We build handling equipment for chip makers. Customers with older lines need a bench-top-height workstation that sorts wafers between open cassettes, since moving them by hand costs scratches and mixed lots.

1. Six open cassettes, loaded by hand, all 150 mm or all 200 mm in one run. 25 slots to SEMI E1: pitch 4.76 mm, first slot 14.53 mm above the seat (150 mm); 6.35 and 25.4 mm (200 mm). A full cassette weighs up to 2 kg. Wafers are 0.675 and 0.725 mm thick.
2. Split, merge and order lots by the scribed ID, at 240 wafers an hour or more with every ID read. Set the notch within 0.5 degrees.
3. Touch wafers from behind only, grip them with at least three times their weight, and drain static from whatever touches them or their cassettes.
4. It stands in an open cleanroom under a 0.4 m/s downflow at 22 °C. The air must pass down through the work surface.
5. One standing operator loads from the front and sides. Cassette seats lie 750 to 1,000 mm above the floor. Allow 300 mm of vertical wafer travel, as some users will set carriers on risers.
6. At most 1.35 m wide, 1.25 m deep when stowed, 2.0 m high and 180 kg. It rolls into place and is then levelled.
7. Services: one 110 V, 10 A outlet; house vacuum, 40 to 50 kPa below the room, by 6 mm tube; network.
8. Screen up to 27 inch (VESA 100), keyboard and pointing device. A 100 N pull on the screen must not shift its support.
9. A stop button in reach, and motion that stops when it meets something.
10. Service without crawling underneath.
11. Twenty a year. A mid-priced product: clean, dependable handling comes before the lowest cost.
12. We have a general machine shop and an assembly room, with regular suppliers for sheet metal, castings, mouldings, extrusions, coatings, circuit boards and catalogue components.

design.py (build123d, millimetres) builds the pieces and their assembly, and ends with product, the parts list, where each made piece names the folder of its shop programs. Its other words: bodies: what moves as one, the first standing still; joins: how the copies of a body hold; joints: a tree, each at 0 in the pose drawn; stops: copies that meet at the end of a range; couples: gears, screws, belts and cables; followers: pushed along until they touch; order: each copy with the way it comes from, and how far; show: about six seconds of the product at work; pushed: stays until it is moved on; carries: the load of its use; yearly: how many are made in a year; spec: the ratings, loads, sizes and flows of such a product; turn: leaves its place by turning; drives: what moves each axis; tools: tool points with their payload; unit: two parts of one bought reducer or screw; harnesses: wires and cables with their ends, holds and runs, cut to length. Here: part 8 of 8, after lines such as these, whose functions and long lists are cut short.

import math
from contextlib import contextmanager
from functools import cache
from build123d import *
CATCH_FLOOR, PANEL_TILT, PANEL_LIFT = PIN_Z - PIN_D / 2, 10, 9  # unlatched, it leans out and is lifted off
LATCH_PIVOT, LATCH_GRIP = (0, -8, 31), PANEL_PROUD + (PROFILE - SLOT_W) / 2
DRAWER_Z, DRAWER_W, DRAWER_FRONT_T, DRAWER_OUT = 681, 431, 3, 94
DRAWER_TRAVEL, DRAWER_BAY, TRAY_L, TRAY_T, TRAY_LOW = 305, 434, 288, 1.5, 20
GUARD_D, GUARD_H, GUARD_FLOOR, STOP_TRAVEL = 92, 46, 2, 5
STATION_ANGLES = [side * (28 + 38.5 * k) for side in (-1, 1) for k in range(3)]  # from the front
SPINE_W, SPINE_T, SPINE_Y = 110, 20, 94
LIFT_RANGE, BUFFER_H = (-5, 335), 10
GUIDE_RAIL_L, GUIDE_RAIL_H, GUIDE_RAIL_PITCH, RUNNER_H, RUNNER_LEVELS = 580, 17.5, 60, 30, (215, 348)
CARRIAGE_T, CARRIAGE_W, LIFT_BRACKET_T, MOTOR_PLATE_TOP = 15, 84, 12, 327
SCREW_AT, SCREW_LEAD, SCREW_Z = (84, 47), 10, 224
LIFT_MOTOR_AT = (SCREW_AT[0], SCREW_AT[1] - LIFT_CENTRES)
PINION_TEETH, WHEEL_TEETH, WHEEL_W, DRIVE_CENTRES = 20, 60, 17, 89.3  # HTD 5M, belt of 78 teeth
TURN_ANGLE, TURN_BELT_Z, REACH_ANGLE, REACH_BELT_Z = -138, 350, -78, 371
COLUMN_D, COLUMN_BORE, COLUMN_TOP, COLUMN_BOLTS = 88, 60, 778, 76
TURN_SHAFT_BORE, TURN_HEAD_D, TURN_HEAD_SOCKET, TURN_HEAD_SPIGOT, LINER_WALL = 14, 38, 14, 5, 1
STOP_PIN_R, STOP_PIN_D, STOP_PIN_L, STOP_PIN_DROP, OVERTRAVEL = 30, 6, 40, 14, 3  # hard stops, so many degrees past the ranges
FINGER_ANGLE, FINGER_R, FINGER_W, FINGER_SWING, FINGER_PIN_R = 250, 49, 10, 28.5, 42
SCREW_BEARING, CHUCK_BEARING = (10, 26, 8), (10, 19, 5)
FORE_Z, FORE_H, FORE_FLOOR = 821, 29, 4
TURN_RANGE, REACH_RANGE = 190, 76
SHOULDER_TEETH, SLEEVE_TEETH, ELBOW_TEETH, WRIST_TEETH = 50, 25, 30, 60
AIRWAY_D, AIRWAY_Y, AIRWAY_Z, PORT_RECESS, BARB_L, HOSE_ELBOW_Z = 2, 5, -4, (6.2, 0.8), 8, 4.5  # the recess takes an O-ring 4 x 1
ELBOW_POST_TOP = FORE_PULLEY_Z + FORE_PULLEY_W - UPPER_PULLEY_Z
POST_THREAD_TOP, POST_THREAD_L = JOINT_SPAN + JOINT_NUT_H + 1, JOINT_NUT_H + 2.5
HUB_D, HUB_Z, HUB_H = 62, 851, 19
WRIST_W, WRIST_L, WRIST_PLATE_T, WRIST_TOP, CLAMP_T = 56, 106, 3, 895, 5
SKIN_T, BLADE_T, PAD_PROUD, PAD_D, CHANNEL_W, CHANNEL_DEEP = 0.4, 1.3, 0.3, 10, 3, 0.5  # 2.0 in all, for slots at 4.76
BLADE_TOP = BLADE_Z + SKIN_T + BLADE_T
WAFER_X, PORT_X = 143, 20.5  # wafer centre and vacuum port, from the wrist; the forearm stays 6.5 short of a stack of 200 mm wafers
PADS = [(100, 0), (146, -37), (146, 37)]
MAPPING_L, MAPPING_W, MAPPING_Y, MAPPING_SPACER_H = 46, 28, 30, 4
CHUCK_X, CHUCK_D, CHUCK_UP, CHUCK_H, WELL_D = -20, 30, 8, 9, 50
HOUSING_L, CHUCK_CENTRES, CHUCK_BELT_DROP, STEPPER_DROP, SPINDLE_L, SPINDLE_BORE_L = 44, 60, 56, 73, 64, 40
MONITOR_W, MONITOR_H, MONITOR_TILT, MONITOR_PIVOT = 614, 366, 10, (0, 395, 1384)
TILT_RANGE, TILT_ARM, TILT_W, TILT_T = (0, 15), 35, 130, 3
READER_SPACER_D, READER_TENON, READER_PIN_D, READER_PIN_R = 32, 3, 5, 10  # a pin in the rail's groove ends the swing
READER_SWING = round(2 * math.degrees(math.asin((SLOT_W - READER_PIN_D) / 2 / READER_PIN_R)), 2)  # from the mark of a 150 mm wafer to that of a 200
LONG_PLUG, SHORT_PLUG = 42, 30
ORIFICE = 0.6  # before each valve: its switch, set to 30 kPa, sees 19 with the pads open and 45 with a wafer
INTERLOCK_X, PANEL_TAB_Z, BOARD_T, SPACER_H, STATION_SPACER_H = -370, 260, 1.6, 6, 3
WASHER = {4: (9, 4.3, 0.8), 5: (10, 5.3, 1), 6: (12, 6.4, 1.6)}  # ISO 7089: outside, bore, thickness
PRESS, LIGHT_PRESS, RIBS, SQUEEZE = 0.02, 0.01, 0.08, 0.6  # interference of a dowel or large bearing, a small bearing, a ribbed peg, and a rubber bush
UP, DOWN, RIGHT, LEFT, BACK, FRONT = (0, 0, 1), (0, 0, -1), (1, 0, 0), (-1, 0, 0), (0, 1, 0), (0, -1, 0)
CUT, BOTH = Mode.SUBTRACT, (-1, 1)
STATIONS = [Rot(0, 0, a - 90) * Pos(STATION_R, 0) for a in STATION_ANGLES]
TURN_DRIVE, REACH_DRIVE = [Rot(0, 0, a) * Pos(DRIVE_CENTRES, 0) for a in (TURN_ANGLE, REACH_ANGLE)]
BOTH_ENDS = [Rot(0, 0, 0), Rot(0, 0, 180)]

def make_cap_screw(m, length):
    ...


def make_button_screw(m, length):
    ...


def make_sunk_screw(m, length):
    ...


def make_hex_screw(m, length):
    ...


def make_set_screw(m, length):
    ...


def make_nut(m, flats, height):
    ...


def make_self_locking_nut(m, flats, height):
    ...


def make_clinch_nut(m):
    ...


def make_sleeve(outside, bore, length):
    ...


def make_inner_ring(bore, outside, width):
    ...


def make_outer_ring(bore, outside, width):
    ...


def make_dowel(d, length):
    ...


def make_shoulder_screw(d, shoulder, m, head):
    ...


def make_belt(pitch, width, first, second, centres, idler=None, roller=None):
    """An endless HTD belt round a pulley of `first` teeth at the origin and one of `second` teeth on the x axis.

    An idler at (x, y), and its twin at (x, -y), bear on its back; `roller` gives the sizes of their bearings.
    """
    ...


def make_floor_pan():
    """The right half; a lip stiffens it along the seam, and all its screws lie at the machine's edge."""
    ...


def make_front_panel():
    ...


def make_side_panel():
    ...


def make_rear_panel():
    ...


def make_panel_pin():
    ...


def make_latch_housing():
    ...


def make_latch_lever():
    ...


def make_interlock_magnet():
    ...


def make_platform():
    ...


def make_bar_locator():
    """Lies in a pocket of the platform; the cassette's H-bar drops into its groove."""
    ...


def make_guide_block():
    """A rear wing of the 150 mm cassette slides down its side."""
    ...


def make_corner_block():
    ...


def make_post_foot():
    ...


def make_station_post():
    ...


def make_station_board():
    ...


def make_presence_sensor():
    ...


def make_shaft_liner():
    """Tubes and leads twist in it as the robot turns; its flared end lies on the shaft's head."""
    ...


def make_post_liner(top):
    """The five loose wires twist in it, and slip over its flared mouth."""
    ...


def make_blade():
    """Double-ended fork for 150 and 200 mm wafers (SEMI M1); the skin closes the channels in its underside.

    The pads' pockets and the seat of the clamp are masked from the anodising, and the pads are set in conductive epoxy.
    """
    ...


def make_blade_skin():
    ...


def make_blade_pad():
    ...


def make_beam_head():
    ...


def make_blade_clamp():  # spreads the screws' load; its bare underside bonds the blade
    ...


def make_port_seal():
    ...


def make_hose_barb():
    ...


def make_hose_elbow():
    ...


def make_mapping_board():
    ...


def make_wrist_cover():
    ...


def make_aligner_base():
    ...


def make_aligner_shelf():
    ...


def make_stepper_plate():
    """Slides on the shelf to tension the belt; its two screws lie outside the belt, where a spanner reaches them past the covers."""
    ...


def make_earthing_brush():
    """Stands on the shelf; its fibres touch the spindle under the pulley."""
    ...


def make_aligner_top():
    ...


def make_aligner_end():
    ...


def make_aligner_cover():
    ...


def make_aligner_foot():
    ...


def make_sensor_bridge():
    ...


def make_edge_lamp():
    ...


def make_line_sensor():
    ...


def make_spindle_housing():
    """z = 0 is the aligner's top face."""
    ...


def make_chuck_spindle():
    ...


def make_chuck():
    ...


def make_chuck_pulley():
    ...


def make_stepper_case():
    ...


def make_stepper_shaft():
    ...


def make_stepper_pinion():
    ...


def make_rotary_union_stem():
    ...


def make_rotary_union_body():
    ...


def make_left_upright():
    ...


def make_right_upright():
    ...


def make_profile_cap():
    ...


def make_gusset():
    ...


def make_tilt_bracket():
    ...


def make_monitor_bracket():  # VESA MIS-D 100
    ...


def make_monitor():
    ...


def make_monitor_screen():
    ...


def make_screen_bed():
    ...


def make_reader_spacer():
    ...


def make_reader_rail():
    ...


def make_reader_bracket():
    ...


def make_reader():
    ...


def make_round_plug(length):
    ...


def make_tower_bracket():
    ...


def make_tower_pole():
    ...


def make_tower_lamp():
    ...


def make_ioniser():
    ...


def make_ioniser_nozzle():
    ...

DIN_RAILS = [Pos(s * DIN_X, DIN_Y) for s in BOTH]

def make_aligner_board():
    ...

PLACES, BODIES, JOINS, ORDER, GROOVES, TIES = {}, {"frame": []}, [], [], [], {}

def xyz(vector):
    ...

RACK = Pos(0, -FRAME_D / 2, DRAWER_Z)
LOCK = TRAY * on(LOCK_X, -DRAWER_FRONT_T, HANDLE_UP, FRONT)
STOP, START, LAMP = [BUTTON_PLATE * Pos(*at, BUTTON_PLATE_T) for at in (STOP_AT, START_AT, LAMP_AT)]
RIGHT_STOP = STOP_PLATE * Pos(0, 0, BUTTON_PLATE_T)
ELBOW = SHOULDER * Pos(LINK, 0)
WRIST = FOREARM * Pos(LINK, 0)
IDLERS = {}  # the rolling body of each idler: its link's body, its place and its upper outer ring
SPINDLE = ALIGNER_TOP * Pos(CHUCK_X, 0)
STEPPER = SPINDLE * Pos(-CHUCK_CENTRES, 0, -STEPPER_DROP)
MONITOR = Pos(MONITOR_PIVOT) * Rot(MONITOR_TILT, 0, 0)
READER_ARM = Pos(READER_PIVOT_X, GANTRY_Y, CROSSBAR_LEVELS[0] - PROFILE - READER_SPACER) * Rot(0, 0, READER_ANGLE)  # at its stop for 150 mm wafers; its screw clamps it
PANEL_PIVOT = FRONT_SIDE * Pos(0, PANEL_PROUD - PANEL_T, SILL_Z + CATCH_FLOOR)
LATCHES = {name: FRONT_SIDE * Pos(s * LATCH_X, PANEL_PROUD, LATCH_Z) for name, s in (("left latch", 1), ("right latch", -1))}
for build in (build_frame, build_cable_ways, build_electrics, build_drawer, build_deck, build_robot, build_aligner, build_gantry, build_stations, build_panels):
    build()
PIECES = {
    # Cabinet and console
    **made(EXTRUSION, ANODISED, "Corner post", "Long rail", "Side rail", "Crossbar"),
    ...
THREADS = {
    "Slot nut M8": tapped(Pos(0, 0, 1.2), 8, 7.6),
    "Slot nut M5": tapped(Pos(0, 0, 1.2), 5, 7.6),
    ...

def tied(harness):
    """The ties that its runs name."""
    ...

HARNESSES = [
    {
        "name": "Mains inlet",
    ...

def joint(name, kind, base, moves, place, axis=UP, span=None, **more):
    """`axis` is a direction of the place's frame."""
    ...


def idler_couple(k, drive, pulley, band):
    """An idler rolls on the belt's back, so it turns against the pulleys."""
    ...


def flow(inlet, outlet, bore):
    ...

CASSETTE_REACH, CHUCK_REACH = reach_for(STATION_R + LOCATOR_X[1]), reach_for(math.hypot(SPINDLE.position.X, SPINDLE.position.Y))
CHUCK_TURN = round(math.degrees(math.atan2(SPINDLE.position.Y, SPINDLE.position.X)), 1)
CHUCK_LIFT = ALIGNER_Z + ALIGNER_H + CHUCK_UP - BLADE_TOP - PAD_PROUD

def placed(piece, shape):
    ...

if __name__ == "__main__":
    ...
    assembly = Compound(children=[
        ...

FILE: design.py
        *placed("Wire bush", make_sleeve(TURN_SHAFT_BORE + SQUEEZE, 2, WRIST_PLATE_T)),  # Wire bush
        *placed("Shaft liner", make_shaft_liner()),  # Shaft liner
        *placed("Elbow liner", make_post_liner(ELBOW_POST_TOP)),  # Elbow liner
        *placed("Wrist liner", make_post_liner(POST_THREAD_TOP)),  # Wrist liner
        *placed("Blade", make_blade()),  # Blade
        *placed("Blade skin", make_blade_skin()),  # Blade skin
        *placed("Blade pad", make_blade_pad()),  # Blade pad
        *placed("Beam emitter", make_beam_head()),  # Beam emitter
        *placed("Beam receiver", make_beam_head()),  # Beam receiver
        *placed("Port seal", make_port_seal()),  # Port seal
        *placed("Blade clamp", make_blade_clamp()),  # Blade clamp
        *placed("Hose barb", make_hose_barb()),  # Hose barb
        *placed("Hose elbow", make_hose_elbow()),  # Hose elbow
        *placed("Mapping spacer", make_sleeve(5, 2.7, MAPPING_SPACER_H)),  # Mapping spacer
        *placed("Mapping board", make_mapping_board()),  # Mapping board
        *placed("Wrist cover", make_wrist_cover()),  # Wrist cover
        *placed("Aligner foot", make_aligner_foot()),  # Aligner foot
        *placed("Aligner base", make_aligner_base()),  # Aligner base
        *placed("Aligner board", make_aligner_board()),  # Aligner board
        *placed("Aligner end", make_aligner_end()),  # Aligner end
        *placed("Aligner shelf", make_aligner_shelf()),  # Aligner shelf
        *placed("Stepper plate", make_stepper_plate()),  # Stepper plate
        *placed("Earthing brush", make_earthing_brush()),  # Earthing brush
        *placed("Stepper case", make_stepper_case()),  # Stepper case
        *placed("Stepper shaft", make_stepper_shaft()),  # Stepper shaft
        *placed("Stepper pinion", make_stepper_pinion()),  # Stepper pinion
        *placed("Aligner top", make_aligner_top()),  # Aligner top
        *placed("Spindle housing", make_spindle_housing()),  # Spindle housing
        *placed("Bearing 6800 inner ring", make_inner_ring(*CHUCK_BEARING)),  # Bearing 6800 inner ring
        *placed("Bearing 6800 outer ring", make_outer_ring(*CHUCK_BEARING)),  # Bearing 6800 outer ring
        *placed("Chuck spindle", make_chuck_spindle()),  # Chuck spindle
        *placed("Chuck pulley", make_chuck_pulley()),  # Chuck pulley
        *placed("Rotary union body", make_rotary_union_body()),  # Rotary union body
        *placed("Rotary union stem", make_rotary_union_stem()),  # Rotary union stem
        *placed("Chuck", make_chuck()),  # Chuck
        *placed("Line sensor", make_line_sensor()),  # Line sensor
        *placed("Sensor bridge", make_sensor_bridge()),  # Sensor bridge
        *placed("Edge lamp", make_edge_lamp()),  # Edge lamp
        *placed("Chuck belt", make_belt(3, 6, PINION_TEETH, WHEEL_TEETH, CHUCK_CENTRES)),  # Chuck belt
        *placed("Aligner cover", make_aligner_cover()),  # Aligner cover
        *placed("Left upright", make_left_upright()),  # Left upright
        *placed("Right upright", make_right_upright()),  # Right upright
        *placed("Gusset", make_gusset()),  # Gusset
        *placed("Profile cap", make_profile_cap()),  # Profile cap
        *placed("Reader spacer", make_reader_spacer()),  # Reader spacer
        *placed("Reader rail", make_reader_rail()),  # Reader rail
        *placed("Reader bracket", make_reader_bracket()),  # Reader bracket
        *placed("Reader", make_reader()),  # Reader
        *placed("Reader plug", make_round_plug(LONG_PLUG)),  # Reader plug
        *placed("Reader blind plug", make_round_plug(SHORT_PLUG)),  # Reader blind plug
        *placed("Tilt bracket", make_tilt_bracket()),  # Tilt bracket
        *placed("Monitor", make_monitor()),  # Monitor
        *placed("Monitor screen", make_monitor_screen()),  # Monitor screen
        *placed("Screen bed", make_screen_bed()),  # Screen bed
        *placed("Monitor bracket", make_monitor_bracket()),  # Monitor bracket
        *placed("Pivot screw", make_shoulder_screw(8, TILT_T + 0.2, 6, 13)),  # Pivot screw
        *placed("Tower bracket", make_tower_bracket()),  # Tower bracket
        *placed("Green lamp", make_tower_lamp()),  # Green lamp
        *placed("Amber lamp", make_tower_lamp()),  # Amber lamp
        *placed("Red lamp", make_tower_lamp()),  # Red lamp
        *placed("Tower pole", make_tower_pole()),  # Tower pole
        *placed("Pole nut M22", make_nut(22, 30, 6)),  # Pole nut M22
        *placed("Ioniser", make_ioniser()),  # Ioniser
        *placed("Ioniser nozzle", make_ioniser_nozzle()),  # Ioniser nozzle
        *placed("Ioniser plug", make_round_plug(SHORT_PLUG)),  # Ioniser plug
        *placed("Post foot", make_post_foot()),  # Post foot
        *placed("Station spacer", make_sleeve(6, 3.2, STATION_SPACER_H)),  # Station spacer
        *placed("Self-locking nut M4", make_self_locking_nut(4, 7, 5)),  # Self-locking nut M4
        *placed("Nut M5", make_nut(5, 8, 4.7)),  # Nut M5
        *placed("Nut M6", make_nut(6, 10, 5.2)),  # Nut M6
        *placed("Clinch nut M3", make_clinch_nut(3)),  # Clinch nut M3
        *placed("Clinch nut M4", make_clinch_nut(4)),  # Clinch nut M4
        *placed("Clinch nut M6", make_clinch_nut(6)),  # Clinch nut M6
        *placed("Washer M4", make_sleeve(*WASHER[4])),  # Washer M4
        *placed("Washer M5", make_sleeve(*WASHER[5])),  # Washer M5
        *placed("Washer M6", make_sleeve(*WASHER[6])),  # Washer M6
        *placed("Nut M8", make_nut(8, 13, 6.8)),  # Nut M8
        *placed("Station post", make_station_post()),  # Station post
        *placed("Platform", make_platform()),  # Platform
        *placed("Bar locator", make_bar_locator()),  # Bar locator
        *placed("Guide block", make_guide_block()),  # Guide block
        *placed("Corner block", make_corner_block()),  # Corner block
        *placed("Station board", make_station_board()),  # Station board
        *placed("Presence sensor", make_presence_sensor()),  # Presence sensor
        *placed("Front panel", make_front_panel()),  # Front panel
        *placed("Panel pin", make_panel_pin()),  # Panel pin
        *placed("Interlock magnet", make_interlock_magnet()),  # Interlock magnet
        *placed("Latch housing", make_latch_housing()),  # Latch housing
        *placed("Latch lever", make_latch_lever()),  # Latch lever
        *placed("Floor pan", make_floor_pan()),  # Floor pan
        *placed("Side panel", make_side_panel()),  # Side panel
        *placed("Rear panel", make_rear_panel()),  # Rear panel
        *placed("Button screw M3x5", make_button_screw(3, 5)),  # Button screw M3x5
        *placed("Button screw M3x6", make_button_screw(3, 6)),  # Button screw M3x6
        *placed("Button screw M3x8", make_button_screw(3, 8)),  # Button screw M3x8
        *placed("Button screw M3x10", make_button_screw(3, 10)),  # Button screw M3x10
        *placed("Button screw M4x5", make_button_screw(4, 5)),  # Button screw M4x5
        *placed("Button screw M4x6", make_button_screw(4, 6)),  # Button screw M4x6
        *placed("Button screw M4x10", make_button_screw(4, 10)),  # Button screw M4x10
        *placed("Button screw M4x12", make_button_screw(4, 12)),  # Button screw M4x12
        *placed("Button screw M5x10", make_button_screw(5, 10)),  # Button screw M5x10
        *placed("Button screw M5x12", make_button_screw(5, 12)),  # Button screw M5x12
        *placed("Button screw M6x10", make_button_screw(6, 10)),  # Button screw M6x10
        *placed("Button screw M8x12", make_button_screw(8, 12)),  # Button screw M8x12
        *placed("Button screw M8x14", make_button_screw(8, 14)),  # Button screw M8x14
        *placed("Button screw M8x16", make_button_screw(8, 16)),  # Button screw M8x16
        *placed("Button screw M8x25", make_button_screw(8, 25)),  # Button screw M8x25
        *placed("Button screw M8x35", make_button_screw(8, 35)),  # Button screw M8x35
        *placed("Cap screw M2.5x10", make_cap_screw(2.5, 10)),  # Cap screw M2.5x10
        *placed("Cap screw M3x8", make_cap_screw(3, 8)),  # Cap screw M3x8
        *placed("Cap screw M3x10", make_cap_screw(3, 10)),  # Cap screw M3x10
        *placed("Cap screw M3x12", make_cap_screw(3, 12)),  # Cap screw M3x12
        *placed("Cap screw M3x16", make_cap_screw(3, 16)),  # Cap screw M3x16
        *placed("Cap screw M3x20", make_cap_screw(3, 20)),  # Cap screw M3x20
        *placed("Cap screw M4x12", make_cap_screw(4, 12)),  # Cap screw M4x12
        *placed("Cap screw M4x16", make_cap_screw(4, 16)),  # Cap screw M4x16
        *placed("Cap screw M4x25", make_cap_screw(4, 25)),  # Cap screw M4x25
        *placed("Cap screw M4x30", make_cap_screw(4, 30)),  # Cap screw M4x30
        *placed("Cap screw M5x12", make_cap_screw(5, 12)),  # Cap screw M5x12
        *placed("Cap screw M5x16", make_cap_screw(5, 16)),  # Cap screw M5x16
        *placed("Cap screw M5x20", make_cap_screw(5, 20)),  # Cap screw M5x20
        *placed("Cap screw M5x30", make_cap_screw(5, 30)),  # Cap screw M5x30
        *placed("Cap screw M5x35", make_cap_screw(5, 35)),  # Cap screw M5x35
        *placed("Cap screw M5x40", make_cap_screw(5, 40)),  # Cap screw M5x40
        *placed("Cap screw M5x45", make_cap_screw(5, 45)),  # Cap screw M5x45
        *placed("Cap screw M6x12", make_cap_screw(6, 12)),  # Cap screw M6x12
        *placed("Cap screw M6x20", make_cap_screw(6, 20)),  # Cap screw M6x20
        *placed("Cap screw M6x25", make_cap_screw(6, 25)),  # Cap screw M6x25
        *placed("Cap screw M8x30", make_cap_screw(8, 30)),  # Cap screw M8x30
        *placed("Cap screw M8x45", make_cap_screw(8, 45)),  # Cap screw M8x45
        *placed("Cap screw M8x55", make_cap_screw(8, 55)),  # Cap screw M8x55
        *placed("Dowel pin 4x16", make_dowel(4, 16)),  # Dowel pin 4x16
        *placed("Dowel pin 5x12", make_dowel(READER_PIN_D, 12)),  # Dowel pin 5x12
        *placed("Dowel pin 6x20", make_dowel(STOP_PIN_D, 20)),  # Dowel pin 6x20
        *placed("Dowel pin 6x40", make_dowel(STOP_PIN_D, STOP_PIN_L)),  # Dowel pin 6x40
        *placed("Dowel pin 8x24", make_dowel(8, 24)),  # Dowel pin 8x24
        *placed("Set screw M3x5", make_set_screw(3, 5)),  # Set screw M3x5
        *placed("Set screw M4x4", make_set_screw(4, 4)),  # Set screw M4x4
        *placed("Set screw M4x8", make_set_screw(4, 8)),  # Set screw M4x8
        *placed("Set screw M2.5x3", make_set_screw(2.5, 3)),  # Set screw M2.5x3
        *placed("Set screw M5x6", make_set_screw(5, 6)),  # Set screw M5x6
        *placed("Hex screw M4x12", make_hex_screw(4, 12)),  # Hex screw M4x12
        *placed("Set screw M6x4", make_set_screw(6, 4)),  # Set screw M6x4
        *placed("Set screw M8x8", make_set_screw(8, 8)),  # Set screw M8x8
        *placed("Sunk screw M2.5x6", make_sunk_screw(2.5, 6)),  # Sunk screw M2.5x6
        *placed("Sunk screw M2.5x8", make_sunk_screw(2.5, 8)),  # Sunk screw M2.5x8
        *placed("Sunk screw M3x10", make_sunk_screw(3, 10)),  # Sunk screw M3x10
        *placed("Sunk screw M3x12", make_sunk_screw(3, 12)),  # Sunk screw M3x12
        *placed("Sunk screw M3x14", make_sunk_screw(3, 14)),  # Sunk screw M3x14
        *placed("Sunk screw M4x10", make_sunk_screw(4, 10)),  # Sunk screw M4x10
        *placed("Sunk screw M4x12", make_sunk_screw(4, 12)),  # Sunk screw M4x12
        *placed("Sunk screw M5x16", make_sunk_screw(5, 16)),  # Sunk screw M5x16
        *placed("Sunk screw M8x35", make_sunk_screw(8, 35)),  # Sunk screw M8x35
    ])

product = {
    "name": "Six-station wafer sorter",
    "yearly": 20,
    "pieces": {name: {**entry, **({"threads": THREADS[name]} if name in THREADS else {})} for name, entry in PIECES.items()},
    "bodies": BODIES,
    "joins": JOINS,
    "joints": [
        joint("lift", "slide", "frame", "carriage", Pos(0, SPINE_Y, RUNNER_LEVELS[1]), UP, LIFT_RANGE),
        joint("turn", "hinge", "carriage", "turret", Pos(0, 0, MOTOR_PLATE_TOP), UP, (-TURN_RANGE, TURN_RANGE)),
        joint("reach", "hinge", "turret", "upper arm", Pos(0, 0, COLUMN_TOP), UP, (-REACH_RANGE, REACH_RANGE)),
        joint("elbow", "hinge", "upper arm", "forearm", ELBOW * Pos(0, 0, FORE_Z), UP, (-2 * REACH_RANGE, 2 * REACH_RANGE)),
        joint("wrist", "hinge", "forearm", "hand", WRIST * Pos(0, 0, HUB_Z), UP, (-REACH_RANGE, REACH_RANGE)),
        joint("lift screw", "hinge", "frame", "lift screw", Pos(*SCREW_AT, SCREW_Z)),
        joint("lift rotor", "hinge", "frame", "lift rotor", Pos(*LIFT_MOTOR_AT, SCREW_Z)),
        joint("turn rotor", "hinge", "carriage", "turn rotor", TURN_DRIVE * Pos(0, 0, TURN_BELT_Z)),
        joint("reach rotor", "hinge", "carriage", "reach rotor", REACH_DRIVE * Pos(0, 0, REACH_BELT_Z)),
        joint("stop ring", "hinge", "carriage", "stop ring", Pos(0, 0, MOTOR_PLATE_TOP), UP, (-FINGER_SWING, FINGER_SWING)),
        *[joint(name, "hinge", link, name, place) for name, (link, place, _) in IDLERS.items()],
        joint("chuck", "hinge", "frame", "chuck", SPINDLE),
        joint("chuck rotor", "hinge", "frame", "chuck rotor", STEPPER),
        joint("drawer", "slide", "frame", "drawer", RACK, FRONT, (-DRAWER_OUT, DRAWER_TRAVEL - DRAWER_OUT)),
        joint("lock", "hinge", "drawer", "lock", LOCK, UP, (0, 90), after={"drawer": -DRAWER_OUT}, holds_by=["Lock plug-1", "Lock barrel-1"]),
        *[joint(name, "hinge", "front panel", name, place * Pos(LATCH_PIVOT), RIGHT, (0, 60), holds_by=[f"Latch lever-{k + 1}", f"Latch housing-{k + 1}"]) for k, (name, place) in enumerate(LATCHES.items())],
        joint("front panel", "hinge", "frame", "front panel", PANEL_PIVOT, LEFT, (0, PANEL_TILT), after={name: 60 for name in LATCHES}),
        joint("reader swing", "hinge", "frame", "reader", READER_ARM, UP, (0, READER_SWING), holds_by=["Reader rail-1", "Reader spacer-1"]),
        joint("monitor tilt", "hinge", "frame", "monitor", MONITOR, RIGHT, [a - MONITOR_TILT for a in TILT_RANGE], holds_by=["Washer M6-1", "Tilt bracket-1"]),
        joint("stop button", "slide", "frame", "stop button", STOP, DOWN, (0, STOP_TRAVEL), holds_by=["Stop button head-1", "Stop button body-1"]),
        joint("right stop button", "slide", "frame", "right stop button", RIGHT_STOP, DOWN, (0, STOP_TRAVEL), holds_by=["Stop button head-2", "Stop button body-2"]),
        joint("start button", "slide", "frame", "start button", START, DOWN, (0, 3), holds_by="hand"),  # springs back
        joint("main switch", "hinge", "frame", "main switch", PLACES["Main switch"][0], UP, (0, 90), holds_by=["Main switch knob-1", "Main switch-1"]),
    ],

    "stops": [
        {"joint": "lift", "at": LIFT_RANGE[0], "between": ["Lift bracket-1", "Buffer-1"]},
        {"joint": "lift", "at": LIFT_RANGE[1], "between": ["Buffer-2", "Robot flange-1"]},
        *[{"joint": "stop ring", "at": s * FINGER_SWING, "between": ["Stop ring-1", f"Dowel pin 6x20-{k}"]} for k, s in enumerate(BOTH, 1)],
        *[{"joint": "drawer", "at": at, "between": ["Slide runner-1", "Slide channel-1"]} for at in (-DRAWER_OUT, DRAWER_TRAVEL - DRAWER_OUT)],
        *[{"joint": "monitor tilt", "at": a - MONITOR_TILT, "between": ["Cap screw M6x12-1", "Tilt bracket-1"]} for a in TILT_RANGE],
        *[{"joint": "front panel", "at": at, "between": ["Front panel-1", "Catch block-1"]} for at in (0, PANEL_TILT)],
        *[{"joint": "reader swing", "at": at, "between": ["Reader rail-1", "Dowel pin 5x12-1"]} for at in (0, READER_SWING)],
    ],
    "couples": [
        {"follows": "lift screw", "drive": "lift", "ratio": -360 / SCREW_LEAD, "between": ["Ball screw-1", "Ball nut-1"], "unit": True},
        {"follows": "lift rotor", "drive": "lift screw", "between": ["Lift pinion-1", "Screw pinion-1"], "belt": "Lift belt-1"},
        {"follows": "turn rotor", "drive": "turn", "between": ["Drive pinion-1", "Turn pulley-1"], "belt": "Drive belt-1"},
        {"follows": "reach rotor", "drive": "reach", "between": ["Drive pinion-2", "Reach pulley-1"], "belt": "Drive belt-2"},
        {"follows": "elbow", "drive": "reach", "ratio": -SHOULDER_TEETH / SLEEVE_TEETH, "between": ["Elbow sleeve-1", "Shoulder pulley-1"], "belt": "Upper belt-1"},
        {"follows": "wrist", "drive": "elbow", "ratio": -ELBOW_TEETH / WRIST_TEETH, "between": ["Wrist pulley-1", "Elbow pulley-1"], "belt": "Forearm belt-1"},
        {"follows": "chuck rotor", "drive": "chuck", "between": ["Stepper pinion-1", "Chuck pulley-1"], "belt": "Chuck belt-1"},
        *[idler_couple(k, "elbow", "Elbow sleeve-1", "Upper belt-1") for k in (1, 2)],
        *[idler_couple(k, "wrist", "Wrist pulley-1", "Forearm belt-1") for k in (3, 4)],
    ],
    "followers": [{"joint": "stop ring", "between": ["Stop ring-1", "Dowel pin 6x40-1"], "pushed": True}],
    # A free move of the arm takes 2.5 N m; its two drives are set to stop at 5 N m, which both arm belts bear, when the blade meets something
    # The lift's drive is set to stop at 400 N upward and 50 N downward
    "drives": [
        {"joint": "lift", "by": ["Lift motor case-1", "Lift motor shaft-1"], "rated": 680, "peak": 2000, "speed": 300, "brake": True},
        {"joint": "turn", "by": ["Gearmotor case-1", "Gearmotor shaft-1"], "rated": 12, "peak": 24, "speed": 360},
        {"joint": "reach", "by": ["Gearmotor case-2", "Gearmotor shaft-2"], "rated": 12, "peak": 24, "speed": 255, "with": "turn"},
        {"joint": "chuck", "by": ["Stepper case-1", "Stepper shaft-1"], "rated": 0.6, "peak": 1, "speed": 360},
    ],
    "tools": [
        {"on": "Blade-1", "at": [0, 0, BLADE_TOP], "payload_kg": 1},
        *[{"on": "Blade-1", "at": [s * WAFER_X, 0, BLADE_TOP + PAD_PROUD], "payload_kg": 0.055} for s in BOTH],
        {"on": "Chuck-1", "at": xyz((SPINDLE * Pos(0, 0, CHUCK_UP)).position), "payload_kg": 0.055},
    ],
    "carries": [
        *[{"on": [f"Platform-{k + 1}"], "newtons": 20} for k in range(len(STATIONS))],  # a full 200 mm cassette
        {"on": ["Trackball shelf-1"], "newtons": 50},
        {"on": ["Drawer tray-1"], "newtons": 50},
    ],
    "order": ORDER,
    "harnesses": [harness | {"holds": tied(harness) | harness.get("holds", {})} for harness in HARNESSES],
    "show": [
        {"move": {"reader swing": READER_SWING}, "seconds": 0.4},
        {"move": {"lift": 110, "turn": STATION_ANGLES[4] - 90}, "seconds": 0.7},
        {"move": {"reach": CASSETTE_REACH}, "seconds": 0.5},
        {"move": {"lift": 113}, "seconds": 0.1},
        {"move": {"reach": 0}, "seconds": 0.5},
        {"move": {"lift": CHUCK_LIFT + 3, "turn": CHUCK_TURN}, "seconds": 0.5},
        {"move": {"reach": CHUCK_REACH}, "seconds": 0.4},
        {"move": {"lift": CHUCK_LIFT - 2}, "seconds": 0.1},
        {"move": {"chuck": 360}, "seconds": 1},
        {"move": {"lift": CHUCK_LIFT + 3}, "seconds": 0.1},
        {"move": {"reach": 0}, "seconds": 0.4},
        {"move": {"lift": 175, "turn": STATION_ANGLES[0] - 90}, "seconds": 0.8},
        {"move": {"reach": CASSETTE_REACH}, "seconds": 0.5},
        {"move": {"lift": 172}, "seconds": 0.1},
        {"move": {"reach": 0}, "seconds": 0.5},
        {"move": {"lift": 0, "turn": 0}, "seconds": 0.8},
    ],
    "spec": {
        "grams": 160000,  # an estimate, without cassettes
        "size": [1190, 1130, 1805],
        "volts": 110,
        "watts": 450,
        "wafer": 200,
        "vacuum": ["Vacuum manifold-1", "Blade-1", "Chuck-1"],
        "mbar": 560,  # the grip's vacuum, 45 kPa under the room
        "wetted": ["Vacuum manifold-1", "Elbow post-1", "Elbow sleeve-1", "Wrist post-1", "Wrist pulley-1", "Wrist hub-1", "Wrist plate-1", "Joint seal-1", "Blade-1", "Blade skin-1", "Blade pad-1", "Port seal-1", "Chuck spindle-1", "Chuck-1"],
        "rpm": 60,
        "range_c": [18, 28],
        "flows": [  # vacuum: through the manifold, through the elbow, through the wrist to each end of the blade, and through the chuck's spindle
            *[flow(PLACES["Vacuum fitting"][0] * Pos(0, 0, 5), outlet * Pos(0, 0, 5), ORIFICE - 0.1) for outlet in PLACES["Vacuum filter"]],
            *[flow(barb * Pos(0, 0, 6), elbow * Pos(6, 0, HOSE_ELBOW_Z), 1) for barb, elbow in zip(PLACES["Hose barb"], PLACES["Hose elbow"])],
            *[flow(barb * Pos(0, 0, 6), side * Pos(*PADS[2], BLADE_TOP - 0.1), 0.4) for barb, side in zip(PLACES["Hose barb"][2:], BOTH_ENDS)],
            flow(SPINDLE * Pos(0, 0, -SPINDLE_L - 25), SPINDLE * Pos(0, 0, CHUCK_UP - 1), 2),
        ],
        "mates": [
            # Unlike a full-face wafer chuck, the aligner's leaves the rim free for the line sensor and fits between the blade's fingers
            ["Chuck-1", "centre chuck 30 for wafer 200", xyz((SPINDLE * Pos(0, 0, CHUCK_UP)).position), list(UP)],
            ["Blade-1", "end effector 200"],
            *[[f"Platform-{k + 1}", "cassette seat 200"] for k in range(len(STATIONS))],
            *[[f"DIN rail-{k + 1}", "DIN rail"] for k in range(len(DIN_RAILS))],
            ["Monitor bracket-1", "VESA 100"],
            ["Drawer bracket-1", "rack 19"],
        ],
    },
}
